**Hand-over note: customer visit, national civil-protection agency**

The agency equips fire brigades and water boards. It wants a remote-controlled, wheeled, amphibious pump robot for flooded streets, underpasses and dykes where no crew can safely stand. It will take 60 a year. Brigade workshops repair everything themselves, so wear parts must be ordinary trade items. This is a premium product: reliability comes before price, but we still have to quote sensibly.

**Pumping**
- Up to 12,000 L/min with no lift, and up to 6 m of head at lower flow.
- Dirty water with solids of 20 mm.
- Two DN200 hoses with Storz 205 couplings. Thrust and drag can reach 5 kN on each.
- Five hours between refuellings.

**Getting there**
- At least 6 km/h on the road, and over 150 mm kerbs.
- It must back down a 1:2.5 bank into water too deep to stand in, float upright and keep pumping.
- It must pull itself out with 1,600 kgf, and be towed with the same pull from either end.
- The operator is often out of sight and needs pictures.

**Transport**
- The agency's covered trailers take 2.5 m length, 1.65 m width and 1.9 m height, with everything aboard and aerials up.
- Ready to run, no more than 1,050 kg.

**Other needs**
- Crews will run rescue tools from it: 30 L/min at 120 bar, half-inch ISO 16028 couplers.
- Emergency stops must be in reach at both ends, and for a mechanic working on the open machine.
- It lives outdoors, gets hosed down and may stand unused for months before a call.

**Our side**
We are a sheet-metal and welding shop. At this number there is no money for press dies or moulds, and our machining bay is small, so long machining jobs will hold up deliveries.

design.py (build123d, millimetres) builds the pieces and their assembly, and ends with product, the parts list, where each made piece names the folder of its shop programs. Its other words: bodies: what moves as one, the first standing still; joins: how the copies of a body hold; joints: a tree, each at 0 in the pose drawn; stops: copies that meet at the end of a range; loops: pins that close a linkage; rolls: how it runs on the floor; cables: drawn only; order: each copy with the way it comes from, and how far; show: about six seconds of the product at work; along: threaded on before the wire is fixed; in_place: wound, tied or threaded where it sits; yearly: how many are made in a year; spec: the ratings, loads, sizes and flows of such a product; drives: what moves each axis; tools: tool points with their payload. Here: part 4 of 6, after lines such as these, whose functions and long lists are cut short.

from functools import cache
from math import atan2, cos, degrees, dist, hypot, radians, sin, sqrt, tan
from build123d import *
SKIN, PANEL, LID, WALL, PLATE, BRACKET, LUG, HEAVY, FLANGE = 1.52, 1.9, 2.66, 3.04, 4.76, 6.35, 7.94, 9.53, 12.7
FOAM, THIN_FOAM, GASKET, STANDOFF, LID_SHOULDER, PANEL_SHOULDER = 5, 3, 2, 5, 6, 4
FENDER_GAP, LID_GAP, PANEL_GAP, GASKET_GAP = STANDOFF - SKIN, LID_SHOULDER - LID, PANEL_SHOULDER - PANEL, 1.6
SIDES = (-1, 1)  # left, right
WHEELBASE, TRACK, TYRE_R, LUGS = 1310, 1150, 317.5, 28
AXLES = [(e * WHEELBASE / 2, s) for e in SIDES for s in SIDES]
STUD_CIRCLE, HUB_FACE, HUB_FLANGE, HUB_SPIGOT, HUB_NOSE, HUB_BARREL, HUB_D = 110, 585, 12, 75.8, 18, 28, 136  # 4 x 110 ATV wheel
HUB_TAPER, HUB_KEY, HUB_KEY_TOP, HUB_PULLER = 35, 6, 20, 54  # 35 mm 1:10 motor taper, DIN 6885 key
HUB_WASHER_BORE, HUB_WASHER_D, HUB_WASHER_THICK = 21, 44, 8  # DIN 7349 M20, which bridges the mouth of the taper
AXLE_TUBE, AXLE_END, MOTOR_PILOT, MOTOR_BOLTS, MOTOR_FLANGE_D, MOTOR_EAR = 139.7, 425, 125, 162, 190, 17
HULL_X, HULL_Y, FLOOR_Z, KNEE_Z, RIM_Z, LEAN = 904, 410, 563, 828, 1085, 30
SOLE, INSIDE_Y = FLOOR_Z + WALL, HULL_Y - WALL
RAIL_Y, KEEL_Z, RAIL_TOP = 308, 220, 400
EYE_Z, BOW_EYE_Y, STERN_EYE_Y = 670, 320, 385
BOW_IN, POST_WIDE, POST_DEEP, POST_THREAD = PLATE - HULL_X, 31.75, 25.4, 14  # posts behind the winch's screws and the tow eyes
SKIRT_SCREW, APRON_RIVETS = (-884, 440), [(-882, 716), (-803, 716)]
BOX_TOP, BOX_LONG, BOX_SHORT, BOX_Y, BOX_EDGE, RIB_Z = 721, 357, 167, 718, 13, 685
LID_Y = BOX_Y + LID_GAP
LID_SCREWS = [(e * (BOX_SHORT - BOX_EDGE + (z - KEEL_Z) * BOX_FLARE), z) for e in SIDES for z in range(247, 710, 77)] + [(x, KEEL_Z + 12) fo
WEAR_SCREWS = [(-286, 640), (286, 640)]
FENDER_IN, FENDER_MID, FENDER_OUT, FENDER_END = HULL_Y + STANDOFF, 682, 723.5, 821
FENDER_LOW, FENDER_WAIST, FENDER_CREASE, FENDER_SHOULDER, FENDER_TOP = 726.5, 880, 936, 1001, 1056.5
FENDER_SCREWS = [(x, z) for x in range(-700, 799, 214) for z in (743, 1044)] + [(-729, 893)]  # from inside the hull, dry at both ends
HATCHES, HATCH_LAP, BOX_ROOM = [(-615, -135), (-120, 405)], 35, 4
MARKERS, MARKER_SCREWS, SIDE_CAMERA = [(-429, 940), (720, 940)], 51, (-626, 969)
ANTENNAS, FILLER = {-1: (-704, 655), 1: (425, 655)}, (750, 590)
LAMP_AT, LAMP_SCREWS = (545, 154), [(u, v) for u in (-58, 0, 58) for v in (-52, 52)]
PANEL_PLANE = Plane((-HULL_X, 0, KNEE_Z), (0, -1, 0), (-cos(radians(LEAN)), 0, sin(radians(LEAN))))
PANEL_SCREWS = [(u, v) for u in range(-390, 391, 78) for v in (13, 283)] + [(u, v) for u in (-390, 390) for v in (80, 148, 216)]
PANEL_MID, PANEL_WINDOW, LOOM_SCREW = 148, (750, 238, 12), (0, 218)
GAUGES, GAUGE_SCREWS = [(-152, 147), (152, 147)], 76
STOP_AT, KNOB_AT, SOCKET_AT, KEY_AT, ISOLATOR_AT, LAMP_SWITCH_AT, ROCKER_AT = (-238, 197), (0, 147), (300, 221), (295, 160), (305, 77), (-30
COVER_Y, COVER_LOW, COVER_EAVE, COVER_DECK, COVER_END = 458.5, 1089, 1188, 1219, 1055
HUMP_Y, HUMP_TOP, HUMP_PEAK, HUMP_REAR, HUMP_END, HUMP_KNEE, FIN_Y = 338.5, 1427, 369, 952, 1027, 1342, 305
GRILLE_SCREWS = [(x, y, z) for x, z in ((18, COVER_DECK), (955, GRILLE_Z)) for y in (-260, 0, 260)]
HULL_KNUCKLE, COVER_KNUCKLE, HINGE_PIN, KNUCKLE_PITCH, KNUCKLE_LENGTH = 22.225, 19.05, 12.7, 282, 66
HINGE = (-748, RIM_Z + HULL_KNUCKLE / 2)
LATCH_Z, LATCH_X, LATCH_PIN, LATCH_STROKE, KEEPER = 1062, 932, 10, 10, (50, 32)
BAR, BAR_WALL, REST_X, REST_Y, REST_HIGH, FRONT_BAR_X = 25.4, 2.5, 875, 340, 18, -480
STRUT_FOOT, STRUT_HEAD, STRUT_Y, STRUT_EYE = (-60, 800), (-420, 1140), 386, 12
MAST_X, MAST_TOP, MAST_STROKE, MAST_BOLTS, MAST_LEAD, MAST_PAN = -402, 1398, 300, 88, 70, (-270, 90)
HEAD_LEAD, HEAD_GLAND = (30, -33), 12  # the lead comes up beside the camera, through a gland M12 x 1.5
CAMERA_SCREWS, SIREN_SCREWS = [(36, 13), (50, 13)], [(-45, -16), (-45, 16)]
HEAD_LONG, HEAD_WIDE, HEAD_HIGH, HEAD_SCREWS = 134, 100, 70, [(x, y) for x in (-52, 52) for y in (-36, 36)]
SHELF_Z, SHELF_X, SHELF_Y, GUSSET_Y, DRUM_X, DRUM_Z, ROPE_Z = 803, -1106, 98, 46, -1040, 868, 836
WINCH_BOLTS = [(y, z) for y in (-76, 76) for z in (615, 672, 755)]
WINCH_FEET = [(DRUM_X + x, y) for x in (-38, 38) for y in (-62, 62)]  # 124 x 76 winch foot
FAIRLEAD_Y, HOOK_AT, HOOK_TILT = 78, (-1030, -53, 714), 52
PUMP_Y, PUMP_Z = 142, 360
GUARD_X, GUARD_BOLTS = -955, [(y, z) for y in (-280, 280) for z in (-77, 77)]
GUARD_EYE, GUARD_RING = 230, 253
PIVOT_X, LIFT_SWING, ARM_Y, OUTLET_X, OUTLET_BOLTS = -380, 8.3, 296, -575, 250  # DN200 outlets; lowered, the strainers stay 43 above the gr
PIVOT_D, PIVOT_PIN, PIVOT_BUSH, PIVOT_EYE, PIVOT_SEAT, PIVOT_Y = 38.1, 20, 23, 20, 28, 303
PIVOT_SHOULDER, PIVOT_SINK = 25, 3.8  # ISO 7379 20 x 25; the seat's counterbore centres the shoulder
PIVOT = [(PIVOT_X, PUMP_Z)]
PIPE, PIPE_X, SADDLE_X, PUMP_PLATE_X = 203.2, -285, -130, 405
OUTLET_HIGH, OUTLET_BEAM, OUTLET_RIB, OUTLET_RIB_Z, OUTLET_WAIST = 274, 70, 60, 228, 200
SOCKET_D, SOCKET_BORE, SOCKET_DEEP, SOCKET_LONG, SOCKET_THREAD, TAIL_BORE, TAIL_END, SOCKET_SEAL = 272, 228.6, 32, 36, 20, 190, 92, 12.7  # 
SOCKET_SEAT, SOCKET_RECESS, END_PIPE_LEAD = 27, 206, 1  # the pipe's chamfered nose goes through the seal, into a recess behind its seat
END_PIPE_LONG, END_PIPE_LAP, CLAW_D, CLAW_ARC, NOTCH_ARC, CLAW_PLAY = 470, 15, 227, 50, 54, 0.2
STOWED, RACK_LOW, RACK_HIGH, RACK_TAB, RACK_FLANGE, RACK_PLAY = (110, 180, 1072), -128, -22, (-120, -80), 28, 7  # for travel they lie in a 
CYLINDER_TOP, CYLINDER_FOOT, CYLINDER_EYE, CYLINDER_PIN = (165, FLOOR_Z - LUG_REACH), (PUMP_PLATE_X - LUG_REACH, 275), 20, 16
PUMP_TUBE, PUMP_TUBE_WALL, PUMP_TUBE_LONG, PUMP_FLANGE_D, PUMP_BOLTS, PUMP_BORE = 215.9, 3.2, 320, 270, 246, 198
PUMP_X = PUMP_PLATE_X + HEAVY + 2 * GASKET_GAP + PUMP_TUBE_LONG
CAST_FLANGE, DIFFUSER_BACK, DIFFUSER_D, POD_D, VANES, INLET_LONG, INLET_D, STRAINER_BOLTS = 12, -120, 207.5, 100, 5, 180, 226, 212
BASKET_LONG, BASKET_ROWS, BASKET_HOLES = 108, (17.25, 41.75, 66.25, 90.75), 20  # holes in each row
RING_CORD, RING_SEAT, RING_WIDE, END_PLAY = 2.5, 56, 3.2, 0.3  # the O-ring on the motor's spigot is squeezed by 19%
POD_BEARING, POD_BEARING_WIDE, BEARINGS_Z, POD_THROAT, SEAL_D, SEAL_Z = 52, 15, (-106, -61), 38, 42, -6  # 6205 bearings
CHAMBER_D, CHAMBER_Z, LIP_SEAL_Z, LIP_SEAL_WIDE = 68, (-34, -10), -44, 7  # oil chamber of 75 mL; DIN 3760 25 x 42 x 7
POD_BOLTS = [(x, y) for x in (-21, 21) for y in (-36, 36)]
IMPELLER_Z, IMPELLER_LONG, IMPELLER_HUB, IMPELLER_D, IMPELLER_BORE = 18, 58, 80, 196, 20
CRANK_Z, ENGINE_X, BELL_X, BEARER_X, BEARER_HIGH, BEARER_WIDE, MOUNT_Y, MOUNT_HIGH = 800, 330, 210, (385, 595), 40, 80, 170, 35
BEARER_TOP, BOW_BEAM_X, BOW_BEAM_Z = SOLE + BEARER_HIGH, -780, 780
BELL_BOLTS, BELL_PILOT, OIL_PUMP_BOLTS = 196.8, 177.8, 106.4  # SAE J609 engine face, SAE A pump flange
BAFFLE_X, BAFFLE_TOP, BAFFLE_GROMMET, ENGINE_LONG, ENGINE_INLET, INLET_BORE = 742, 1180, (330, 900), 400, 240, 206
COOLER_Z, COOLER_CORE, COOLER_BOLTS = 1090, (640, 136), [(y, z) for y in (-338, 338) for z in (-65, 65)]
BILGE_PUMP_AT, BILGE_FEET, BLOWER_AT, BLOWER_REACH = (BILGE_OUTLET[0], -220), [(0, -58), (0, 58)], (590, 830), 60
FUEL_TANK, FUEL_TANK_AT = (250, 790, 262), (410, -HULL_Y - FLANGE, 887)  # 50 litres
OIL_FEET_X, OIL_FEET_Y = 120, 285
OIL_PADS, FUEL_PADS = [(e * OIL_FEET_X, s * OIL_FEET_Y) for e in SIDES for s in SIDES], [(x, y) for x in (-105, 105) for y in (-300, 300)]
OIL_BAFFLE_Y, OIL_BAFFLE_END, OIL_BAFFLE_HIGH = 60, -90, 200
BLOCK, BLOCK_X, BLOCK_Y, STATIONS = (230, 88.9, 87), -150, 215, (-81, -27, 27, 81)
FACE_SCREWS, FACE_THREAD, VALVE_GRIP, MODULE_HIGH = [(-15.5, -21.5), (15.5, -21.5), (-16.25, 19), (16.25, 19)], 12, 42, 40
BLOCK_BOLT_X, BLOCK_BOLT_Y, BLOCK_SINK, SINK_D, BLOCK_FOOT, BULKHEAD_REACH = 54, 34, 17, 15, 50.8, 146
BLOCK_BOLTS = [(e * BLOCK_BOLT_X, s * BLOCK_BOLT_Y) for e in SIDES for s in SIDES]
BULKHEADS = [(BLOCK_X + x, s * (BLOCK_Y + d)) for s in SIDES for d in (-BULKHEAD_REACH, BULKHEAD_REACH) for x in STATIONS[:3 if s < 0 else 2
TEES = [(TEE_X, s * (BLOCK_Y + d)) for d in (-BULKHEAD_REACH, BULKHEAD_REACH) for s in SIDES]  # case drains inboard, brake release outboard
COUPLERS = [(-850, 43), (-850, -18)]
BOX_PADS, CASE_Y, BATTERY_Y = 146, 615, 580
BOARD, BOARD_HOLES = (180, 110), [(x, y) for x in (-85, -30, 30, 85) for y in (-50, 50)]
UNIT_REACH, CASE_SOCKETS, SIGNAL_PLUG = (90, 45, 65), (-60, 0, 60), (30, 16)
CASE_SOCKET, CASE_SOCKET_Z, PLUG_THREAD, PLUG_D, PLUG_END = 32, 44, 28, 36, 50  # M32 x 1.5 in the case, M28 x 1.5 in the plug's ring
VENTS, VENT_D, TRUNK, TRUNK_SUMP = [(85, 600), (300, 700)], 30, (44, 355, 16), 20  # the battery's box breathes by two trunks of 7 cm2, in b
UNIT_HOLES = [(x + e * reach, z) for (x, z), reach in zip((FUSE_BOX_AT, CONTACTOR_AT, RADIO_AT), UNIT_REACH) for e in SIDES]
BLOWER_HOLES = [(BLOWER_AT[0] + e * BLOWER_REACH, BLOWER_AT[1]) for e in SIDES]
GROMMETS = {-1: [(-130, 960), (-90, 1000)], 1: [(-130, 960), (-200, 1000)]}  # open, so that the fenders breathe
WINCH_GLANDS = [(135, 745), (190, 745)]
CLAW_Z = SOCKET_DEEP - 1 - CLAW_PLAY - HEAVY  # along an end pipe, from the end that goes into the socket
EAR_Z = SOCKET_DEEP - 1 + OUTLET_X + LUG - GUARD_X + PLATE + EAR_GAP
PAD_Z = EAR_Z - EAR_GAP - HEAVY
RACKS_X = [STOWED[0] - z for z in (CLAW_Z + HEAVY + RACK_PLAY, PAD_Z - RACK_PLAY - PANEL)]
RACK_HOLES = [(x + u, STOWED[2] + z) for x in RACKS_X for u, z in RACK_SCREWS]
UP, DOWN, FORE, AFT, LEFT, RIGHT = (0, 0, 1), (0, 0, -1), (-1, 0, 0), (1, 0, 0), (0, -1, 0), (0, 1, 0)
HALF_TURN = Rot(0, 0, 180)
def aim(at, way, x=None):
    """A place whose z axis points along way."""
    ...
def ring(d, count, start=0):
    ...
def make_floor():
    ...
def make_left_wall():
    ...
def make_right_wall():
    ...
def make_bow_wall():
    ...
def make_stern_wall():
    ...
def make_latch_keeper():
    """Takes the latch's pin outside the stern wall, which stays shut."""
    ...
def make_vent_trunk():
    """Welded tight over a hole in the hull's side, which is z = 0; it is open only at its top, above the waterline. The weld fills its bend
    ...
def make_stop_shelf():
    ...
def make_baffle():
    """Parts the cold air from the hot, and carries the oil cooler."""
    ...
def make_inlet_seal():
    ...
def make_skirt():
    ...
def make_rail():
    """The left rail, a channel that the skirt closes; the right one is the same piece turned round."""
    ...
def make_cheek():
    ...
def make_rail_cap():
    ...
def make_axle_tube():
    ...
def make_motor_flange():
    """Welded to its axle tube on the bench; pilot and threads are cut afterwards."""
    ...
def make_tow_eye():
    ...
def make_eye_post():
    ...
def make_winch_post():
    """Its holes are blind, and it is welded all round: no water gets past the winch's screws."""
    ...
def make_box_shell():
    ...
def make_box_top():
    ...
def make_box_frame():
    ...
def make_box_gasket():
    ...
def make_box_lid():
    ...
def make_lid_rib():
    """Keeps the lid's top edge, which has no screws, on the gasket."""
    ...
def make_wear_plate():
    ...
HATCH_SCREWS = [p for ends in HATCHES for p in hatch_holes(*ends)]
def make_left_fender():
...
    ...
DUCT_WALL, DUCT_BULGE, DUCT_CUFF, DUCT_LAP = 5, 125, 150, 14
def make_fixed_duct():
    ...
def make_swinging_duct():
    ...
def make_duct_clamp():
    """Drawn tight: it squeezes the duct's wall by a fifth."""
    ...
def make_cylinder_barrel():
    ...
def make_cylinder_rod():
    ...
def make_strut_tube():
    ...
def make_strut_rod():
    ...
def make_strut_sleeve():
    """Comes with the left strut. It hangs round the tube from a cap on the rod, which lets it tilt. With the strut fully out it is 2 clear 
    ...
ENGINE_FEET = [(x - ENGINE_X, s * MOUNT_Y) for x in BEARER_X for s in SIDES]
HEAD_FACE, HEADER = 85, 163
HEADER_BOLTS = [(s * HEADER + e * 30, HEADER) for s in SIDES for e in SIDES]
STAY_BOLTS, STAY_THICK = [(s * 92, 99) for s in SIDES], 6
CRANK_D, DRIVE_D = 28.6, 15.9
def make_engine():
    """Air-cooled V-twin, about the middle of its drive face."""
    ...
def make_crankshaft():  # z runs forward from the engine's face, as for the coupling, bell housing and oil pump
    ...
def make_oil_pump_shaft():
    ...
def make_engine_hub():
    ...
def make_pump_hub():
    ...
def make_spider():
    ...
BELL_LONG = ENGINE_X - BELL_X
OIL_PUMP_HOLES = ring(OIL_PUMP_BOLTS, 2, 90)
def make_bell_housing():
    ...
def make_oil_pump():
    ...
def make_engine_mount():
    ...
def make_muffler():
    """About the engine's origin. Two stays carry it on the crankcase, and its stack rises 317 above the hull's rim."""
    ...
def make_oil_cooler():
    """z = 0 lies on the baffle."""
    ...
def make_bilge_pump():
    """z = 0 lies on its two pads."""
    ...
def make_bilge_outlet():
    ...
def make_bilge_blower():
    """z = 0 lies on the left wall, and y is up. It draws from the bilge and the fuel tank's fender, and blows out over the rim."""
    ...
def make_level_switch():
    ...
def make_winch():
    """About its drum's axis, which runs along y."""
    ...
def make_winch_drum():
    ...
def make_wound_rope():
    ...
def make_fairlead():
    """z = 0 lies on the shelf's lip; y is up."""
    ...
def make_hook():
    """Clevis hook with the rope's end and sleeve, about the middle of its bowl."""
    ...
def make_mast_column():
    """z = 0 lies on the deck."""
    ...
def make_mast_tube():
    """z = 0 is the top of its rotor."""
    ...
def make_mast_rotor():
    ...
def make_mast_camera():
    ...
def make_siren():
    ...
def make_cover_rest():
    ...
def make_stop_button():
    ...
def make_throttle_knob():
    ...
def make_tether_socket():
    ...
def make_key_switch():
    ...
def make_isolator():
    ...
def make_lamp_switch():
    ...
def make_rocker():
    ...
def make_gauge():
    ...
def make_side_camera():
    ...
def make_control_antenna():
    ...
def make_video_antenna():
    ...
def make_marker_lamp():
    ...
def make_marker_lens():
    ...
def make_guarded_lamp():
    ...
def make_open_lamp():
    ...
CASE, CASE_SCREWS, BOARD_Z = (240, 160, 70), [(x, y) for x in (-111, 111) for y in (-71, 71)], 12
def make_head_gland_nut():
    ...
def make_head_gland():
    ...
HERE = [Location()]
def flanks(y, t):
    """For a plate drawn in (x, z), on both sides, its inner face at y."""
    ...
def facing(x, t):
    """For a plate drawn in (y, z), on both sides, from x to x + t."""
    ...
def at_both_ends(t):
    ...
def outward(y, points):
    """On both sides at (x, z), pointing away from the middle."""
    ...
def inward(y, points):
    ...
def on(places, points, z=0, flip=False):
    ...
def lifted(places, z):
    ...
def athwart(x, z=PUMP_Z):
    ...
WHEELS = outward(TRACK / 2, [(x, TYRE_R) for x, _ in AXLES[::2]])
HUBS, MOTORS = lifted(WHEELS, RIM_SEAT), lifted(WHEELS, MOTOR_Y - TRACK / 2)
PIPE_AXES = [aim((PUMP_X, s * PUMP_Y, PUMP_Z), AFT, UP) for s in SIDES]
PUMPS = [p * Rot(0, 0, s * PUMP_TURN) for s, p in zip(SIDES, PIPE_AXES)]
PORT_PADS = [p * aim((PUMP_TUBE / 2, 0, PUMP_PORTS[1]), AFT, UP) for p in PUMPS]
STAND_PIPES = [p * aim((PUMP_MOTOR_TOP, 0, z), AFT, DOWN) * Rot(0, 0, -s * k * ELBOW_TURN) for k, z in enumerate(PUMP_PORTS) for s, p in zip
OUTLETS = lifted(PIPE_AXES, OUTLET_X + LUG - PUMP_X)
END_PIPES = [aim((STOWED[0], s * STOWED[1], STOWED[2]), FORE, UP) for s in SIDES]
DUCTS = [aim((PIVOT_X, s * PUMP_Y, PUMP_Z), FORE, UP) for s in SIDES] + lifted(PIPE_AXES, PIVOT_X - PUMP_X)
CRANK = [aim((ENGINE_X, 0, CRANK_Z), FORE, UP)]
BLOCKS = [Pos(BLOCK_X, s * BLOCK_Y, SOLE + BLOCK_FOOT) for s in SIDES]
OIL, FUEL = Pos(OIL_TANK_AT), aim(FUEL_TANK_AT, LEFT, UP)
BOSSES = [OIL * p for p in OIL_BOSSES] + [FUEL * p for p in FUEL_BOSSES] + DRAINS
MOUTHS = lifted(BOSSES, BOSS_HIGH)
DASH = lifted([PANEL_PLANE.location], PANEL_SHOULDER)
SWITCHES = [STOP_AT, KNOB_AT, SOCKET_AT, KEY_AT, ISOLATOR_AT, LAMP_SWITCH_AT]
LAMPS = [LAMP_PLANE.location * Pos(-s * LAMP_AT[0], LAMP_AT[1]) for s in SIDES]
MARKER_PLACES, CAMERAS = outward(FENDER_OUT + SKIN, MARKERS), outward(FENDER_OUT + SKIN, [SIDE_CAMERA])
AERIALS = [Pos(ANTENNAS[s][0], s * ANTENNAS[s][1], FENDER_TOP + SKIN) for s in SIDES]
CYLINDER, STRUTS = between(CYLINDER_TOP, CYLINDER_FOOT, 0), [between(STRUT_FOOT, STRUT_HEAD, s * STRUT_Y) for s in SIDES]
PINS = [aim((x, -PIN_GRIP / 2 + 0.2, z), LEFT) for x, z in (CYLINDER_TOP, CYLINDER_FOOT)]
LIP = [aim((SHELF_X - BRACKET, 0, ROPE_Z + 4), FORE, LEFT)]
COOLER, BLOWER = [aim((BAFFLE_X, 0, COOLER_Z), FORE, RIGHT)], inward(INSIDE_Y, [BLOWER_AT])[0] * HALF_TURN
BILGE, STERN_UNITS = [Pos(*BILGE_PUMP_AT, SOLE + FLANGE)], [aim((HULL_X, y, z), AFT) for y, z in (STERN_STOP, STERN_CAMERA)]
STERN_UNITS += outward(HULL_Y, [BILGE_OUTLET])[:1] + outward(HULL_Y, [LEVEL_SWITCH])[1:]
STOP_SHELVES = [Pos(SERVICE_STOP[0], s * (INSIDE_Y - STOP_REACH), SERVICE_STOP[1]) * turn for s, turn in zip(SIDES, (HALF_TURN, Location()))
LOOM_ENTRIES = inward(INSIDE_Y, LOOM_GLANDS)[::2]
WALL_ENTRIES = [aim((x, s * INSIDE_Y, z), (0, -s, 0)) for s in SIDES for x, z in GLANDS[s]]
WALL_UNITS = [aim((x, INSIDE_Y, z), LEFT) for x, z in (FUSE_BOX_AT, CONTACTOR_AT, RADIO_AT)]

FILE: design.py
CASE_AT, HEAD_AT = [Pos(0, -CASE_Y, BOX_FLOOR + FLANGE) * HALF_TURN], [Pos(MAST_X, 0, MAST_TOP)]
SOCKETS = [CASE_AT[0] * aim((x, -CASE[1] / 2, CASE_SOCKET_Z), LEFT) for x in CASE_SOCKETS]
BATTERY_AT = [Pos(0, BATTERY_Y, BOX_FLOOR)]  # on the right, to balance the fuel on the left
LATCH, WINCH_ENTRIES = [aim((LATCH_X + PLATE, 0, LATCH_Z), AFT)], [aim((-HULL_X, y, z), FORE) for y, z in WINCH_GLANDS]
TUBE_ENDS = lifted(PUMPS, -PUMP_TUBE_LONG - GASKET_GAP)
ELBOWS = [Pos(x, y, FLOOR_Z) * Rot(0, 0, 90 if (y > 0) == (abs(y) < BLOCK_Y) else -90) for x, y in BULKHEADS]
PORTS = [block_at * aim(*port) for port in END_PORTS + WORK_PORTS for block_at in BLOCKS]
TRAVEL_FACES, PUMP_FACES, (LIFT_FACE, TOOL_FACE), RELIEF_FACES = (on(BLOCKS, [(x, 0)], BLOCK[2]) for x in STATIONS)
SPOOLS = lifted(TRAVEL_FACES + [LIFT_FACE], MODULE_HIGH) + [TOOL_FACE]
TEE_PLACES = [Pos(x, y, FLOOR_Z) * Rot(0, 0, 180 * (y < 0)) for x, y in TEES]
FENDER_TOPS = [Pos(x, s * y, FENDER_TOP) for x, y in HATCH_SCREWS for s in SIDES]
FRONT_HATCHES, REAR_HATCHES = ([Pos(sum(ends) / 2, 0, 0) * turn for turn in (Location(), HALF_TURN)] for ends in HATCHES)
HATCH_GASKET_Z = FENDER_TOP + SKIN + (FENDER_GAP - FOAM) / 2
BOW_EYES, STERN_EYES = ([aim((e * HULL_X, s * y - FLANGE / 2, EYE_Z), RIGHT, (e, 0, 0)) for s in SIDES] for e, y in ((-1, BOW_EYE_Y), (1, STERN_EYE_Y)))

PLACES = {
    "Floor": [Pos(0, 0, FLOOR_Z)], "Left wall": flanks(INSIDE_Y, WALL)[:1], "Right wall": flanks(INSIDE_Y, WALL)[1:], "Bow wall": HERE, "Stern wall": HERE,
    "Baffle": HERE, "Inlet seal": [aim((BAFFLE_X, 0, CRANK_Z), FORE)], "Baffle grommet": [aim((BAFFLE_X, *BAFFLE_GROMMET), AFT)],
    "Skirt screw": outward(HULL_Y, [SKIRT_SCREW]), "Skirt nut": inward(INSIDE_Y, [SKIRT_SCREW]),
    "Stern stop button": STERN_UNITS[:1], "Stern camera": STERN_UNITS[1:2], "Bilge outlet": STERN_UNITS[2:3], "Level switch": STERN_UNITS[3:], "Stern nut": on(STERN_UNITS, [(0, 0)], -WALL, True),
    "Latch keeper": athwart(HULL_X, LATCH_Z), "Vent trunk": [aim((x, INSIDE_Y, z - TRUNK_SUMP), LEFT, AFT) for x, z in VENTS],
    "Stop shelf": STOP_SHELVES, "Service stop button": lifted(STOP_SHELVES, WALL), "Shelf nut": on(STOP_SHELVES, [(0, 0)], 0, True),
    "Bilge pump": BILGE, "Bilge screw": on(BILGE, BILGE_FEET, 4),
    "Bilge blower": [BLOWER], "Blower screw": inward(INSIDE_Y - 3, BLOWER_HOLES)[::2], "Blower nut": outward(HULL_Y, BLOWER_HOLES)[::2],
    "Skirt": flanks(INSIDE_Y, WALL), "Rail": [Location(), HALF_TURN], "Cheek": at_both_ends(WALL), "Rail cap": at_both_ends(PLATE),
    "Axle tube": lifted(MOTORS, RAIL_Y - 4 - MOTOR_Y), "Motor flange": lifted(MOTORS, -FLANGE), "Tow eye": BOW_EYES + STERN_EYES,
    "Eye post": [Pos(x, s * y, SOLE) for x, y in ((BOW_IN + POST_DEEP / 2, BOW_EYE_Y), (HULL_X - WALL - POST_DEEP / 2, INSIDE_Y - POST_WIDE / 2)) for s in SIDES],
    "Winch post": [Pos(BOW_IN + POST_DEEP / 2, y, SOLE) for y, _ in WINCH_BOLTS[::3]],
    "Box shell": [Location(), HALF_TURN], "Box top": [Pos(0, 0, BOX_TOP - LID) * turn for turn in (HALF_TURN, Location())],
    "Box frame": flanks(BOX_Y - PLATE, PLATE), "Box gasket": flanks(BOX_Y + (LID_GAP - FOAM) / 2, FOAM), "Box lid": flanks(LID_Y, LID), "Wear plate": flanks(LID_Y + LID, SKIN),
    "Lid rib": [turn * Pos(0, -LID_Y, RIB_Z) for turn in (Location(), HALF_TURN)], "Blind nut": inward(LID_Y, WEAR_SCREWS),
    "Lid screw": outward(BOX_Y, LID_SCREWS), "Wear plate screw": outward(LID_Y + LID + SKIN, WEAR_SCREWS),
    "Left fender": HERE, "Right fender": HERE, "Left nose": HERE, "Right nose": HERE, "Left recess": HERE, "Right recess": HERE,
    "Fender end": facing(FENDER_END, SKIN), "Fender back": flanks(HULL_Y + FENDER_GAP, SKIN), "Fender gasket": flanks(HULL_Y + (FENDER_GAP - FOAM) / 2, FOAM),
    "Fender standoff": inward(FENDER_IN, FENDER_SCREWS), "Fender screw": inward(INSIDE_Y, FENDER_SCREWS),
    "Apron rivet": outward(FENDER_IN, APRON_RIVETS), "Front hatch": FRONT_HATCHES, "Rear hatch": REAR_HATCHES,
    "Front hatch gasket": lifted(FRONT_HATCHES, HATCH_GASKET_Z), "Rear hatch gasket": lifted(REAR_HATCHES, HATCH_GASKET_Z),
    "Hatch nut": FENDER_TOPS, "Hatch screw": lifted(FENDER_TOPS, STANDOFF + SKIN),
    "Guarded lamp": LAMPS[:1], "Open lamp": LAMPS[1:], "Lamp guard": lifted(LAMPS[:1], 2), "Lamp screw": on([LAMPS[0] * Pos(0, 0, SKIN), LAMPS[1]], LAMP_SCREWS, 2),
    "Marker lamp": MARKER_PLACES, "Marker lens": MARKER_PLACES, "Marker screw": on(MARKER_PLACES, [(e * MARKER_SCREWS, 0) for e in SIDES], 3),
    "Side camera": CAMERAS, "Control antenna": AERIALS[:1], "Video antenna": AERIALS[1:], "Fender nut": on(CAMERAS + AERIALS, [(0, 0)], -SKIN, True),
    "Panel gasket": lifted([PANEL_PLANE.location], (PANEL_GAP - THIN_FOAM) / 2),
    "Panel": lifted(DASH, -PANEL), "Panel screw": on([PANEL_PLANE.location], PANEL_SCREWS), "Gauge": on(DASH, GAUGES), "Gauge screw": on(on(DASH, GAUGES), ring(GAUGE_SCREWS, 3, 90), 2), "Loom screw": on(DASH, [LOOM_SCREW]),
    "Stop button": on(DASH, [STOP_AT]), "Throttle knob": on(DASH, [KNOB_AT]), "Tether socket": on(DASH, [SOCKET_AT]), "Key switch": on(DASH, [KEY_AT]),
    "Isolator": on(DASH, [ISOLATOR_AT]), "Lamp switch": on(DASH, [LAMP_SWITCH_AT]), "Rocker": on(DASH, [ROCKER_AT]), "Panel nut": on(DASH, SWITCHES, -PANEL, True),

    "Brow": HERE, "Deck": HERE, "Left cover side": HERE, "Right cover side": HERE, "Left bevel": HERE, "Right bevel": HERE,
    "Ledge": [Pos(0, 0, COVER_EAVE + SKIN) * Rot(180, 0, 0), Pos(0, 0, COVER_EAVE)], "Hump side": flanks(HUMP_Y, SKIN), "Fin cap": [Pos(0, -HUMP_Y, 0), Pos(0, FIN_Y, 0)],
    "Fin cheek": flanks(FIN_Y - SKIN, SKIN), "Hump back": HERE, "Cover tail": HERE, "Grille": HERE, "Well roof": HERE, "Hinge bar": [HINGE_BAR_AT],
    "Grille nut": [aim(p, DOWN) for p in GRILLE_SCREWS], "Grille screw": [Pos(x, y, z + 2 * SKIN) for x, y, z in GRILLE_SCREWS],
    "Cover bar": [aim((FRONT_BAR_X, 0, COVER_DECK - BAR / 2), RIGHT), aim((REST_X, 0, RIM_Z + REST_HIGH + BAR / 2), RIGHT)],
    "Mast doubler": [Pos(MAST_X, 0, COVER_DECK - BRACKET)], "Deck grommet": [Pos(MAST_X + MAST_LEAD, 0, COVER_DECK - BRACKET)],
    "Latch tab": HERE, "Latch body": LATCH, "Latch pin": LATCH, "Latch nut": on(LATCH, [(0, 0)], -PLATE, True),
    "Rest nut": [aim((REST_X, s * REST_Y, RIM_Z - WALL), DOWN) for s in SIDES], "Camera screw": on(HEAD_AT, CAMERA_SCREWS + SIREN_SCREWS, -4, True),
    "Strut lug": flanks(STRUT_Y + STRUT_EYE / 2, LUG), "Strut boss": inward(INSIDE_Y, [STRUT_FOOT]),
    "Hull knuckle": [aim((HINGE[0], k * KNUCKLE_PITCH - KNUCKLE_LENGTH / 2, HINGE[1]), RIGHT, FORE) for k in (-1, 0, 1)],
    "Cover knuckle": [aim((HINGE[0], (s * KNUCKLE_PITCH - COVER_KNUCKLE_LONG) / 2, HINGE[1]), RIGHT) for s in SIDES],
    "Hinge web": [Pos(HINGE[0], s * KNUCKLE_PITCH / 2, HINGE[1]) * aim((0, 0, 0), BROW_WAY, LEFT) * Pos(0, COVER_KNUCKLE / 2, -WALL / 2) for s in SIDES],
    "Hinge pin": [aim((HINGE[0], -HINGE_LONG / 2, HINGE[1]), RIGHT)],
    "Hinge set screw": [aim((HINGE[0], k * KNUCKLE_PITCH, HINGE[1]), FORE, RIGHT) * Pos(0, 0, HINGE_PIN / 2 + 5) for k in (-1, 0, 1)],
    "Cover rest": [Pos(REST_X, s * REST_Y, RIM_Z) for s in SIDES], "Strut tube": STRUTS, "Strut rod": STRUTS, "Strut sleeve": STRUTS[:1], "Strut screw": inward(STRUT_Y + STRUT_EYE / 2, [STRUT_FOOT, STRUT_HEAD]),
    "Mast column": [Pos(MAST_X, 0, COVER_DECK + SKIN)], "Mast tube": lifted(HEAD_AT, -4), "Mast rotor": lifted(HEAD_AT, -4),
    "Mast screw": on([Pos(MAST_X, 0, COVER_DECK + SKIN)], ring(MAST_BOLTS, 4, 45), 4),
    "Head base": HEAD_AT, "Head shell": HEAD_AT, "Mast camera": HEAD_AT, "Siren": HEAD_AT, "Head bolt": on(HEAD_AT, [(-10, 0), (10, 0)]), "Head screw": on(HEAD_AT, HEAD_SCREWS, -4, True),
    "Head gland": on(HEAD_AT, [HEAD_LEAD], -4, True), "Head gland nut": on(HEAD_AT, [HEAD_LEAD]),

    "Winch plate": [Plane.YZ.offset(-HULL_X - HEAVY).location], "Winch shelf": HERE, "Winch gusset": flanks(GUSSET_Y - BRACKET / 2, BRACKET),
    "Bracket screw": [aim((-HULL_X - HEAVY, y, z), FORE) for y, z in WINCH_BOLTS],
    "Cable gland": WINCH_ENTRIES + WALL_ENTRIES, "Gland nut": on(WINCH_ENTRIES, [(0, 0)], -PLATE, True) + on(WALL_ENTRIES, [(0, 0)], -WALL, True),
    "Winch": [Pos(DRUM_X, 0, DRUM_Z)], "Winch drum": [aim((DRUM_X, 0, DRUM_Z), LEFT)], "Wound rope": [aim((DRUM_X, 0, DRUM_Z), LEFT)],
    "Winch screw": [aim((x, y, SHELF_Z - BRACKET), DOWN) for x, y in WINCH_FEET],
    "Fairlead": LIP, "Fairlead screw": on(LIP, [(e * FAIRLEAD_Y, 0) for e in SIDES], 4), "Fairlead nut": on(LIP, [(e * FAIRLEAD_Y, 0) for e in SIDES], -BRACKET, True),
    "Hook": [Pos(HOOK_AT) * Rot(HOOK_TILT, 0, 0)],
    "Hose guard": athwart(GUARD_X - PLATE), "Guard arm": [Pos(0, 0, PUMP_Z) * Rot(a, 0, 0) for a in (0, 180)],
    "Guard screw": [aim((GUARD_X - PLATE, y, PUMP_Z + z), FORE) for y, z in GUARD_BOLTS], "Guard nut": [aim((GUARD_X + PLATE, y, PUMP_Z + z), AFT) for y, z in GUARD_BOLTS],

    "Wheel motor": MOTORS, "Motor shaft": HUBS, "Motor screw": on(MOTORS, ring(MOTOR_BOLTS, 4, 45), MOTOR_EAR), "Hub": HUBS,
    "Hub washer": lifted(HUBS, HUB_NOSE), "Hub nut": lifted(HUBS, HUB_NOSE + HUB_WASHER_THICK), "Hub plug": on(HUBS, ring(HUB_PULLER, 3, 90), HUB_NOSE),
    "Rim": WHEELS, "Tyre": [aim((x, s * TRACK / 2, TYRE_R), LEFT) for x, s in AXLES], "Wheel screw": on(HUBS, ring(STUD_CIRCLE, 4), RIM_PAD),

    "Outlet plate": athwart(OUTLET_X), "Outlet coupling": OUTLETS, "Outlet screw": on(OUTLETS, ring(OUTLET_BOLTS, 4, 45), -LUG, True), "Outlet seal": lifted(OUTLETS, SOCKET_SEAT - SOCKET_SEAL),
    "Outlet beam": [Pos(OUTLET_X, 0, PUMP_Z + OUTLET_HIGH / 2)], "Outlet rib": [Pos(OUTLET_X, 0, OUTLET_RIB_Z) * HALF_TURN],
    "End pipe": END_PIPES, "Pipe claw": [p * Pos(0, 0, z) * Rot(0, 0, a) for z, angles in ((CLAW_Z, (0, 180)), (PAD_Z, (60, 180, 300))) for a in angles for p in END_PIPES],
    "Pipe ear": lifted(END_PIPES, EAR_Z), "Pipe plunger": on(END_PIPES, [(GUARD_RING / 2, 0)], EAR_Z + HEAVY), "Hose coupling": lifted(END_PIPES, END_PIPE_LONG),
    "Pipe rack": [Pos(x, 0, STOWED[2]) for x in RACKS_X], "Rack screw": inward(INSIDE_Y - PANEL, RACK_HOLES), "Rack nut": outward(HULL_Y, RACK_HOLES),
    "Fixed duct": DUCTS[:2], "Swinging duct": DUCTS[2:], "Duct clamp": lifted(DUCTS, DUCT_CUFF - 39),
    "Saddle": athwart(SADDLE_X), "Pump plate": athwart(PUMP_PLATE_X), "Cradle pipe": lifted(PIPE_AXES, PIPE_X - PUMP_X),
    "Cradle arm": [Pos(PIVOT_X, 0, PUMP_Z) * p for p in flanks(ARM_Y, BRACKET)],
    "Pivot seat": inward(ARM_Y + BRACKET, PIVOT), "Pivot screw": outward(ARM_Y + BRACKET - PIVOT_SINK, PIVOT), "Pivot eye": inward(PIVOT_Y + PIVOT_EYE, PIVOT), "Pivot bush": inward(PIVOT_Y + PIVOT_EYE, PIVOT),
    "Cylinder lug": [aim((x, s * LUG_IN, z), (0, s, 0), foot) for (x, z), foot in ((CYLINDER_TOP, UP), (CYLINDER_FOOT, AFT)) for s in SIDES],
    "Cylinder barrel": [CYLINDER], "Cylinder rod": [CYLINDER], "Cylinder pin": PINS, "Pin clip": lifted(PINS, -PIN_GRIP - CLIP_THICK - 0.1),
    "Pump tube": PUMPS, "Pump flange": TUBE_ENDS + lifted(PUMPS, -HEAVY - GASKET_GAP), "Pump gasket": lifted(TUBE_ENDS + PUMPS, -(GASKET + GASKET_GAP) / 2),
    "Port pad": PORT_PADS, "Pipe gland": on(PORT_PADS, PAD_HOLES, HEAVY), "Stand pipe": STAND_PIPES, "Motor ring": lifted(PUMPS, DIFFUSER_BACK + RING_WIDE / 2),
    "Pump screw": on(TUBE_ENDS, PUMP_HOLES, HEAVY), "Diffuser": PUMPS, "Inlet casing": lifted(PUMPS, CAST_FLANGE),
    "Casing screw": on(PUMPS, PUMP_HOLES, 2 * CAST_FLANGE), "Casing nut": on(PUMPS, PUMP_HOLES, -HEAVY - GASKET_GAP, True),
    "Basket wall": lifted(PUMPS, CAST_FLANGE + INLET_LONG), "Strainer": lifted(PUMPS, CAST_FLANGE + INLET_LONG + BASKET_LONG),
    "Strainer screw": on(PUMPS, ring(STRAINER_BOLTS, 4, 45), CAST_FLANGE + INLET_LONG + BASKET_LONG + LID),
    "Pump shaft": PUMPS, "Bearing inner": [p for z in BEARINGS_Z for p in lifted(PIPE_AXES, z)], "Bearing outer": [p for z in BEARINGS_Z for p in lifted(PIPE_AXES, z)],
    "Lip seal": lifted(PUMPS, LIP_SEAL_Z), "Chamber plug": [p * q * Pos(0, 0, POD_D / 2 - 0.5) for q in OIL_PLUGS for p in PUMPS],
    "Seal seat": lifted(PUMPS, SEAL_Z), "Seal face": lifted(PUMPS, SEAL_Z + 8), "Impeller key": PUMPS, "Impeller": lifted(PUMPS, IMPELLER_Z),
    "Impeller washer": lifted(PUMPS, IMPELLER_Z + IMPELLER_LONG), "Impeller nut": lifted(PUMPS, IMPELLER_Z + IMPELLER_LONG + 3),
    "Pump motor": PUMPS, "Pump motor shaft": PUMPS, "Pump motor screw": on(PUMPS, POD_BOLTS, DIFFUSER_BACK - 12, True),

    "Floor beam": [Pos(CYLINDER_TOP[0], 0, SOLE)], "Bow beam": HERE, "Weld nut": on([Pos(ENGINE_X, 0, BEARER_TOP)], ENGINE_FEET, -PLATE, True),
    "Engine bearer": [Pos(x, 0, SOLE) for x in BEARER_X], "Engine mount": on([Pos(ENGINE_X, 0, BEARER_TOP)], ENGINE_FEET), "Mount nut": on([Pos(ENGINE_X, 0, BEARER_TOP)], ENGINE_FEET, MOUNT_HIGH + 14),
    "Engine": [Pos(ENGINE_X, 0, CRANK_Z)], "Crankshaft": CRANK, "Engine hub": CRANK, "Spider": CRANK, "Pump hub": CRANK,
    "Engine hub screw": [CRANK[0] * aim((-CRANK_D / 2 - 16, 0, 39), FORE)], "Pump hub screw": [CRANK[0] * aim((-DRIVE_D / 2 - 16, 0, 91), FORE)],
    "Bell housing": CRANK, "Bell screw": on(CRANK, ring(BELL_BOLTS, 4, 45), 12), "Oil pump": CRANK, "Oil pump shaft": CRANK, "Oil pump screw": on(CRANK, OIL_PUMP_HOLES, BELL_LONG + 12),
    "Muffler": [Pos(ENGINE_X, 0, CRANK_Z)], "Header screw": [aim((ENGINE_X + HEAD_FACE - 8, y, CRANK_Z + z), FORE) for y, z in HEADER_BOLTS],
    "Stay screw": [aim((ENGINE_X - STAY_THICK, y, CRANK_Z + z), FORE) for y, z in STAY_BOLTS], "Oil cooler": COOLER, "Cooler screw": on(COOLER, COOLER_BOLTS, -PANEL, True),
    "Oil baffle": [OIL * Plane.XZ.offset(-OIL_BAFFLE_Y).location], "Oil tank tray": [OIL], "Oil tank hood": [OIL], "Fuel tank tray": [FUEL], "Fuel tank hood": [FUEL], "Fuel tank side": [FUEL * Plane.YZ.offset(-FUEL_TANK[0] / 2).location], "Tank boss": BOSSES,
    "Tank foot": on([OIL], [(e * OIL_FEET_X, 0) for e in SIDES], -PLATE), "Foot screw": on([OIL], OIL_PADS),
    "Tapped pad": on([OIL], OIL_PADS, -FLANGE - PLATE) + on([FUEL], FUEL_PADS, -FLANGE) + [Pos(e * BOX_PADS, y, BOX_FLOOR) for e in SIDES for y in (-CASE_Y, BATTERY_Y)]
                  + on(BILGE, BILGE_FEET, -FLANGE),
    "Tank screw": on([FUEL], FUEL_PADS, -FLANGE - WALL, True),
    "Oil filler": MOUTHS[:1], "Return filter": MOUTHS[1:2], "Leak inlet": MOUTHS[2:3], "Suction strainer": MOUTHS[3:4], "Oil drain plug": MOUTHS[4:5],
    "Fuel filler": MOUTHS[5:6], "Filler grommet": [Pos(FILLER[0], -FILLER[1], FENDER_TOP)], "Fuel pickup": MOUTHS[6:7], "Fuel sender": MOUTHS[7:8], "Fuel vent": MOUTHS[8:9], "Drain plug": MOUTHS[9:],
    "Valve foot": on(BLOCKS, [(e * BLOCK_BOLT_X, 0) for e in SIDES], -BLOCK_FOOT), "Valve block": BLOCKS, "Block screw": on(BLOCKS, BLOCK_BOLTS, BLOCK[2] - BLOCK_SINK),
    "Brake module": TRAVEL_FACES, "Lift module": [LIFT_FACE], "Spool valve": SPOOLS, "Pump valve": PUMP_FACES, "Relief valve": RELIEF_FACES,
    "Stack screw": on(SPOOLS[:3], FACE_SCREWS, VALVE_GRIP), "Valve screw": on([TOOL_FACE] + PUMP_FACES + RELIEF_FACES, FACE_SCREWS, VALVE_GRIP),
    "End adapter": PORTS[:2] + PORTS[4:8], "Port plug": PORTS[2:4], "Port adapter": PORTS[8:],
    "Bulkhead elbow": ELBOWS, "Bulkhead cross": TEE_PLACES[:2], "Bulkhead tee": TEE_PLACES[2:], "Tool coupler": [Pos(x, y, FLOOR_Z) for x, y in COUPLERS],
    "Bulkhead nut": [Pos(x, y, SOLE) for x, y in BULKHEADS + TEES + COUPLERS],

    "Grommet": [aim((x, s * HULL_Y, z), (0, -s, 0)) for s in SIDES for x, z in GROMMETS[s]],
    "Battery": BATTERY_AT, "Battery strap": BATTERY_AT, "Strap pad": lifted(BATTERY_AT, BATTERY[2] + LID_GAP - FOAM), "Main fuse": on(BATTERY_AT, POSTS[:1], BATTERY[2]),
    "Strap screw": on(BATTERY_AT, [(e * BOX_PADS, 0) for e in SIDES], FLANGE + LID),
    "Control case": CASE_AT, "Control board": lifted(CASE_AT, BOARD_Z), "Board screw": on(CASE_AT, BOARD_HOLES, BOARD_Z + 1.6),
    "Control lid": lifted(CASE_AT, CASE[2]), "Control lid screw": on(CASE_AT, CASE_SCREWS, CASE[2] + 4), "Case screw": on(CASE_AT, [(e * BOX_PADS, 0) for e in SIDES], 4),
    "Case socket": SOCKETS, "Socket nut": on(SOCKETS, [(0, 0)], -3, True), "Loom plug": SOCKETS, "Loom gland": LOOM_ENTRIES, "Loom gland nut": on(LOOM_ENTRIES, [(0, 0)], -WALL, True),
    "Fuse box": WALL_UNITS[:1], "Winch contactor": WALL_UNITS[1:2], "Radio": WALL_UNITS[2:],
    "Unit screw": inward(INSIDE_Y - 3, UNIT_HOLES)[1::2], "Unit nut": outward(HULL_Y, UNIT_HOLES)[1::2],
}

# Screws in tapped holes are set in thread locker, which also seals them; the others have nylon-insert nuts.
FASTENERS = {
    "ISO7380 M5x8": ["Unit screw", "Blower screw", "Rack screw"], "ISO7380 M5x6": ["Hatch screw", "Grille screw"], "ISO7380 M5x10": ["Wear plate screw"], "ISO4762 M6x120": ["Strainer screw"],
    "CLINCH M5": ["Grille nut", "Unit nut", "Blower nut", "Rack nut"], "STANDOFF M5x5": ["Hatch nut"], "ORING 52x2.5": ["Motor ring"], "ISO4762 M4x10": ["Camera screw"],
    "TAPPING 4.2x13": ["Lamp screw", "Marker screw", "Head screw"], "TAPPING 3.5x9.5": ["Gauge screw", "Loom screw"],
    "ISO4026 M6x5": ["Hinge set screw", "Hub plug"], "ISO4026 M8x16": ["Engine hub screw", "Pump hub screw"],
    "ISO4762 M3x8": ["Board screw"], "ISO4762 M4x12": ["Control lid screw"], "ISO4762 M6x12": ["Mast screw", "Head bolt"], "ISO4762 M6x25": ["Pump motor screw"],
    "ISO4762 M8x12": ["Tank screw", "Strap screw", "Case screw", "Bilge screw"], "ISO4762 M8x16": ["Cooler screw", "Foot screw"], "ISO4762 M8x20": ["Fairlead screw", "Winch screw", "Pump screw", "Header screw", "Stay screw"], "ISO4762 M8x25": ["Outlet screw"],
    "ISO4762 M8x45": ["Casing screw"], "ISO4762 M8x80": ["Block screw"], "ISO4762 M5x50": ["Valve screw"], "ISO4762 M5x90": ["Stack screw"], "ISO4762 M10x20": ["Skirt screw"],
    "ISO4762 M10x25": ["Bracket screw", "Oil pump screw", "Guard screw"], "ISO4762 M10x30": ["Bell screw", "Wheel screw"],
    "ISO4762 M12x30": ["Motor screw"], "ISO7040 M8": ["Fairlead nut", "Casing nut"], "ISO7040 M10": ["Guard nut", "Mount nut", "Skirt nut"], "ISO7040 M16": ["Impeller nut"],
    "ISO10511 M20x1.5": ["Hub nut"], "ISO4035 M20x1.5": ["Gland nut", "Latch nut"], "ISO7040 M6": ["Rest nut"], "ISO7089 M16": ["Impeller washer"], "DIN6799 12": ["Pin clip"],
}


def copies(name, piece):
    return [place * piece for place in PLACES[name]]


if __name__ == "__main__":
    assembly = Compound(children=[
        *copies("Floor", make_floor()),  # Floor
        *copies("Left wall", make_left_wall()),  # Left wall
        *copies("Right wall", make_right_wall()),  # Right wall
        *copies("Bow wall", make_bow_wall()),  # Bow wall
        *copies("Stern wall", make_stern_wall()),  # Stern wall
        *copies("Baffle", make_baffle()),  # Baffle
        *copies("Inlet seal", make_inlet_seal()),  # Inlet seal
        *copies("Baffle grommet", make_baffle_grommet()),  # Baffle grommet
        *copies("Stern stop button", make_stop_button()),  # Stern stop button
        *copies("Stern camera", make_side_camera()),  # Stern camera
        *copies("Bilge outlet", make_bilge_outlet()),  # Bilge outlet
        *copies("Level switch", make_level_switch()),  # Level switch
        *copies("Stern nut", make_ring_nut()),  # Stern nut
        *copies("Latch keeper", make_latch_keeper()),  # Latch keeper
        *copies("Vent trunk", make_vent_trunk()),  # Vent trunk
        *copies("Stop shelf", make_stop_shelf()),  # Stop shelf
        *copies("Service stop button", make_stop_button()),  # Service stop button
        *copies("Shelf nut", make_ring_nut()),  # Shelf nut
        *copies("Bilge pump", make_bilge_pump()),  # Bilge pump
        *copies("Bilge screw", standard("ISO4762 M8x12")),  # Bilge screw
        *copies("Bilge blower", make_bilge_blower()),  # Bilge blower
        *copies("Blower screw", standard("ISO7380 M5x8")),  # Blower screw
        *copies("Blower nut", standard("CLINCH M5")),  # Blower nut
        *copies("Skirt", make_skirt()),  # Skirt
        *copies("Skirt screw", standard("ISO4762 M10x20")),  # Skirt screw
        *copies("Skirt nut", standard("ISO7040 M10")),  # Skirt nut
        *copies("Rail", make_rail()),  # Rail
        *copies("Cheek", make_cheek()),  # Cheek
        *copies("Rail cap", make_rail_cap()),  # Rail cap
        *copies("Axle tube", make_axle_tube()),  # Axle tube
        *copies("Motor flange", make_motor_flange()),  # Motor flange
        *copies("Tow eye", make_tow_eye()),  # Tow eye
        *copies("Eye post", make_eye_post()),  # Eye post
        *copies("Winch post", make_winch_post()),  # Winch post
        *copies("Box shell", make_box_shell()),  # Box shell
        *copies("Box top", make_box_top()),  # Box top
        *copies("Box frame", make_box_frame()),  # Box frame
        *copies("Box gasket", make_box_gasket()),  # Box gasket
        *copies("Box lid", make_box_lid()),  # Box lid
        *copies("Wear plate", make_wear_plate()),  # Wear plate
        *copies("Lid rib", make_lid_rib()),  # Lid rib
        *copies("Blind nut", make_blind_nut()),  # Blind nut
        *copies("Lid screw", make_lid_screw()),  # Lid screw
        *copies("Wear plate screw", standard("ISO7380 M5x10")),  # Wear plate screw
        *copies("Left fender", make_left_fender()),  # Left fender
        *copies("Right fender", make_right_fender()),  # Right fender
        *copies("Left nose", make_left_nose()),  # Left nose
        *copies("Right nose", make_right_nose()),  # Right nose
        *copies("Left recess", make_left_recess()),  # Left recess
        *copies("Right recess", make_right_recess()),  # Right recess
        *copies("Fender end", make_fender_end()),  # Fender end
        *copies("Fender back", make_fender_back()),  # Fender back
        *copies("Fender gasket", make_fender_gasket()),  # Fender gasket
        *copies("Fender standoff", make_fender_standoff()),  # Fender standoff
        *copies("Fender screw", make_fender_screw()),  # Fender screw
        *copies("Apron rivet", make_apron_rivet()),  # Apron rivet
        *copies("Front hatch", make_front_hatch()),  # Front hatch
        *copies("Rear hatch", make_rear_hatch()),  # Rear hatch
        *copies("Front hatch gasket", make_front_hatch_gasket()),  # Front hatch gasket
        *copies("Rear hatch gasket", make_rear_hatch_gasket()),  # Rear hatch gasket
        *copies("Hatch nut", standard("STANDOFF M5x5")),  # Hatch nut
        *copies("Hatch screw", standard("ISO7380 M5x6")),  # Hatch screw
        *copies("Guarded lamp", make_guarded_lamp()),  # Guarded lamp
        *copies("Open lamp", make_open_lamp()),  # Open lamp
        *copies("Lamp guard", make_lamp_guard()),  # Lamp guard
        *copies("Lamp screw", standard("TAPPING 4.2x13")),  # Lamp screw
        *copies("Marker lamp", make_marker_lamp()),  # Marker lamp
        *copies("Marker lens", make_marker_lens()),  # Marker lens
        *copies("Marker screw", standard("TAPPING 4.2x13")),  # Marker screw
        *copies("Side camera", make_side_camera()),  # Side camera
        *copies("Control antenna", make_control_antenna()),  # Control antenna
        *copies("Video antenna", make_video_antenna()),  # Video antenna
        *copies("Fender nut", make_ring_nut()),  # Fender nut
        *copies("Panel gasket", make_panel_gasket()),  # Panel gasket
        *copies("Panel", make_panel()),  # Panel
        *copies("Panel screw", make_panel_screw()),  # Panel screw
        *copies("Gauge", make_gauge()),  # Gauge
        *copies("Gauge screw", standard("TAPPING 3.5x9.5")),  # Gauge screw
        *copies("Loom screw", standard("TAPPING 3.5x9.5")),  # Loom screw
        *copies("Stop button", make_stop_button()),  # Stop button
        *copies("Throttle knob", make_throttle_knob()),  # Throttle knob
        *copies("Tether socket", make_tether_socket()),  # Tether socket
        *copies("Key switch", make_key_switch()),  # Key switch
        *copies("Isolator", make_isolator()),  # Isolator
        *copies("Lamp switch", make_lamp_switch()),  # Lamp switch
        *copies("Rocker", make_rocker()),  # Rocker
        *copies("Panel nut", make_ring_nut()),  # Panel nut
        *copies("Brow", make_brow()),  # Brow
        *copies("Deck", make_deck()),  # Deck
        *copies("Left cover side", make_left_cover_side()),  # Left cover side
        *copies("Right cover side", make_right_cover_side()),  # Right cover side
        *copies("Left bevel", make_left_bevel()),  # Left bevel
        *copies("Right bevel", make_right_bevel()),  # Right bevel
        *copies("Ledge", make_ledge()),  # Ledge
        *copies("Hump side", make_hump_side()),  # Hump side
        *copies("Fin cap", make_fin_cap()),  # Fin cap
        *copies("Fin cheek", make_fin_cheek()),  # Fin cheek
        *copies("Hump back", make_hump_back()),  # Hump back
        *copies("Cover tail", make_cover_tail()),  # Cover tail
        *copies("Well roof", make_well_roof()),  # Well roof
        *copies("Grille", make_grille()),  # Grille
        *copies("Grille nut", standard("CLINCH M5")),  # Grille nut
        *copies("Grille screw", standard("ISO7380 M5x6")),  # Grille screw
        *copies("Cover bar", make_cover_bar()),  # Cover bar
        *copies("Hinge bar", make_hinge_bar()),  # Hinge bar
        *copies("Mast doubler", make_mast_doubler()),  # Mast doubler
        *copies("Deck grommet", make_deck_grommet()),  # Deck grommet
        *copies("Latch tab", make_latch_tab()),  # Latch tab
        *copies("Latch body", make_latch_body()),  # Latch body
        *copies("Latch pin", make_latch_pin()),  # Latch pin
        *copies("Latch nut", standard("ISO4035 M20x1.5")),  # Latch nut
        *copies("Rest nut", standard("ISO7040 M6")),  # Rest nut
        *copies("Camera screw", standard("ISO4762 M4x10")),  # Camera screw
        *copies("Strut lug", make_strut_lug()),  # Strut lug
        *copies("Strut boss", make_strut_boss()),  # Strut boss
        *copies("Hull knuckle", make_hull_knuckle()),  # Hull knuckle
        *copies("Cover knuckle", make_cover_knuckle()),  # Cover knuckle
        *copies("Hinge web", make_hinge_web()),  # Hinge web
        *copies("Hinge pin", make_hinge_pin()),  # Hinge pin
        *copies("Hinge set screw", standard("ISO4026 M6x5")),  # Hinge set screw
        *copies("Cover rest", make_cover_rest()),  # Cover rest
        *copies("Strut tube", make_strut_tube()),  # Strut tube
        *copies("Strut rod", make_strut_rod()),  # Strut rod
        *copies("Strut sleeve", make_strut_sleeve()),  # Strut sleeve
        *copies("Strut screw", make_strut_screw()),  # Strut screw
        *copies("Mast column", make_mast_column()),  # Mast column
        *copies("Mast tube", make_mast_tube()),  # Mast tube
        *copies("Mast rotor", make_mast_rotor()),  # Mast rotor
        *copies("Mast screw", standard("ISO4762 M6x12")),  # Mast screw
        *copies("Head base", make_head_base()),  # Head base
        *copies("Head shell", make_head_shell()),  # Head shell
        *copies("Mast camera", make_mast_camera()),  # Mast camera
        *copies("Siren", make_siren()),  # Siren
        *copies("Head bolt", standard("ISO4762 M6x12")),  # Head bolt
        *copies("Head screw", standard("TAPPING 4.2x13")),  # Head screw
        *copies("Head gland", make_head_gland()),  # Head gland
        *copies("Head gland nut", make_head_gland_nut()),  # Head gland nut
        *copies("Winch plate", make_winch_plate()),  # Winch plate
        *copies("Winch shelf", make_winch_shelf()),  # Winch shelf
        *copies("Winch gusset", make_winch_gusset()),  # Winch gusset
        *copies("Bracket screw", standard("ISO4762 M10x25")),  # Bracket screw
        *copies("Cable gland", make_cable_gland()),  # Cable gland
        *copies("Gland nut", standard("ISO4035 M20x1.5")),  # Gland nut
        *copies("Winch", make_winch()),  # Winch
        *copies("Winch drum", make_winch_drum()),  # Winch drum
        *copies("Wound rope", make_wound_rope()),  # Wound rope
        *copies("Winch screw", standard("ISO4762 M8x20")),  # Winch screw
        *copies("Fairlead", make_fairlead()),  # Fairlead
        *copies("Fairlead screw", standard("ISO4762 M8x20")),  # Fairlead screw
        *copies("Fairlead nut", standard("ISO7040 M8")),  # Fairlead nut
        *copies("Hook", make_hook()),  # Hook
        *copies("Hose guard", make_hose_guard()),  # Hose guard
        *copies("Guard arm", make_guard_arm()),  # Guard arm
        *copies("Guard screw", standard("ISO4762 M10x25")),  # Guard screw
        *copies("Guard nut", standard("ISO7040 M10")),  # Guard nut
        *copies("Wheel motor", make_wheel_motor()),  # Wheel motor
        *copies("Motor shaft", make_motor_shaft()),  # Motor shaft
        *copies("Motor screw", standard("ISO4762 M12x30")),  # Motor screw
        *copies("Hub", make_hub()),  # Hub
        *copies("Hub washer", standard("DIN7349 M20")),  # Hub washer
        *copies("Hub nut", standard("ISO10511 M20x1.5")),  # Hub nut
        *copies("Hub plug", standard("ISO4026 M6x5")),  # Hub plug
        *copies("Rim", make_rim()),  # Rim
        *copies("Tyre", make_tyre()),  # Tyre
        *copies("Wheel screw", standard("ISO4762 M10x30")),  # Wheel screw
        *copies("Outlet plate", make_outlet_plate()),  # Outlet plate
        *copies("Outlet coupling", make_outlet_coupling()),  # Outlet coupling
        *copies("Outlet screw", standard("ISO4762 M8x25")),  # Outlet screw
        *copies("Outlet seal", make_outlet_seal()),  # Outlet seal
        *copies("Outlet beam", make_outlet_beam()),  # Outlet beam
        *copies("Outlet rib", make_outlet_rib()),  # Outlet rib
        *copies("End pipe", make_end_pipe()),  # End pipe
        *copies("Pipe claw", make_pipe_claw()),  # Pipe claw
        *copies("Pipe ear", make_pipe_ear()),  # Pipe ear
        *copies("Pipe plunger", make_pipe_plunger()),  # Pipe plunger
        *copies("Hose coupling", make_hose_coupling()),  # Hose coupling
        *copies("Pipe rack", make_pipe_rack()),  # Pipe rack
        *copies("Rack screw", standard("ISO7380 M5x8")),  # Rack screw
        *copies("Rack nut", standard("CLINCH M5")),  # Rack nut
        *copies("Fixed duct", make_fixed_duct()),  # Fixed duct
        *copies("Swinging duct", make_swinging_duct()),  # Swinging duct
        *copies("Duct clamp", make_duct_clamp()),  # Duct clamp
        *copies("Saddle", make_saddle()),  # Saddle
        *copies("Pump plate", make_pump_plate()),  # Pump plate
        *copies("Cradle pipe", make_cradle_pipe()),  # Cradle pipe
        *copies("Cradle arm", make_cradle_arm()),  # Cradle arm
        *copies("Pivot seat", make_pivot_seat()),  # Pivot seat
        *copies("Pivot screw", make_pivot_screw()),  # Pivot screw
        *copies("Pivot eye", make_pivot_eye()),  # Pivot eye
        *copies("Pivot bush", make_pivot_bush()),  # Pivot bush
        *copies("Cylinder lug", make_cylinder_lug()),  # Cylinder lug
        *copies("Cylinder barrel", make_cylinder_barrel()),  # Cylinder barrel
        *copies("Cylinder rod", make_cylinder_rod()),  # Cylinder rod
        *copies("Cylinder pin", make_cylinder_pin()),  # Cylinder pin
        *copies("Pin clip", standard("DIN6799 12")),  # Pin clip
        *copies("Pump tube", make_pump_tube()),  # Pump tube
        *copies("Pump flange", make_pump_flange()),  # Pump flange
        *copies("Pump gasket", make_pump_gasket()),  # Pump gasket
        *copies("Port pad", make_port_pad()),  # Port pad
        *copies("Pipe gland", make_pipe_gland()),  # Pipe gland
        *copies("Stand pipe", make_stand_pipe()),  # Stand pipe
        *copies("Motor ring", standard("ORING 52x2.5")),  # Motor ring
        *copies("Pump screw", standard("ISO4762 M8x20")),  # Pump screw
        *copies("Diffuser", make_diffuser()),  # Diffuser
        *copies("Inlet casing", make_inlet_casing()),  # Inlet casing
        *copies("Casing screw", standard("ISO4762 M8x45")),  # Casing screw
        *copies("Casing nut", standard("ISO7040 M8")),  # Casing nut
        *copies("Strainer", make_strainer()),  # Strainer
        *copies("Basket wall", make_basket_wall()),  # Basket wall
        *copies("Strainer screw", standard("ISO4762 M6x120")),  # Strainer screw
        *copies("Pump shaft", make_pump_shaft()),  # Pump shaft
        *copies("Bearing inner", make_bearing_inner()),  # Bearing inner
        *copies("Bearing outer", make_bearing_outer()),  # Bearing outer
        *copies("Lip seal", make_lip_seal()),  # Lip seal
        *copies("Chamber plug", make_chamber_plug()),  # Chamber plug
        *copies("Seal seat", make_seal_seat()),  # Seal seat
        *copies("Seal face", make_seal_face()),  # Seal face
        *copies("Impeller key", make_impeller_key()),  # Impeller key
        *copies("Impeller", make_impeller()),  # Impeller
        *copies("Impeller washer", standard("ISO7089 M16")),  # Impeller washer
        *copies("Impeller nut", standard("ISO7040 M16")),  # Impeller nut
        *copies("Pump motor", make_pump_motor()),  # Pump motor
        *copies("Pump motor shaft", make_pump_motor_shaft()),  # Pump motor shaft
        *copies("Pump motor screw", standard("ISO4762 M6x25")),  # Pump motor screw
        *copies("Floor beam", make_floor_beam()),  # Floor beam
        *copies("Bow beam", make_bow_beam()),  # Bow beam
        *copies("Weld nut", make_weld_nut()),  # Weld nut
        *copies("Engine bearer", make_engine_bearer()),  # Engine bearer
        *copies("Engine mount", make_engine_mount()),  # Engine mount
        *copies("Mount nut", standard("ISO7040 M10")),  # Mount nut
        *copies("Engine", make_engine()),  # Engine
        *copies("Crankshaft", make_crankshaft()),  # Crankshaft
        *copies("Engine hub", make_engine_hub()),  # Engine hub
        *copies("Spider", make_spider()),  # Spider
        *copies("Pump hub", make_pump_hub()),  # Pump hub
        *copies("Engine hub screw", standard("ISO4026 M8x16")),  # Engine hub screw
        *copies("Pump hub screw", standard("ISO4026 M8x16")),  # Pump hub screw
        *copies("Bell housing", make_bell_housing()),  # Bell housing
        *copies("Bell screw", standard("ISO4762 M10x30")),  # Bell screw
        *copies("Oil pump", make_oil_pump()),  # Oil pump
        *copies("Oil pump shaft", make_oil_pump_shaft()),  # Oil pump shaft
        *copies("Oil pump screw", standard("ISO4762 M10x25")),  # Oil pump screw
        *copies("Muffler", make_muffler()),  # Muffler
        *copies("Header screw", standard("ISO4762 M8x20")),  # Header screw
        *copies("Stay screw", standard("ISO4762 M8x20")),  # Stay screw
        *copies("Oil cooler", make_oil_cooler()),  # Oil cooler
        *copies("Cooler screw", standard("ISO4762 M8x16")),  # Cooler screw
        *copies("Oil tank tray", make_oil_tank_tray()),  # Oil tank tray
        *copies("Oil tank hood", make_oil_tank_hood()),  # Oil tank hood
        *copies("Oil baffle", make_oil_baffle()),  # Oil baffle
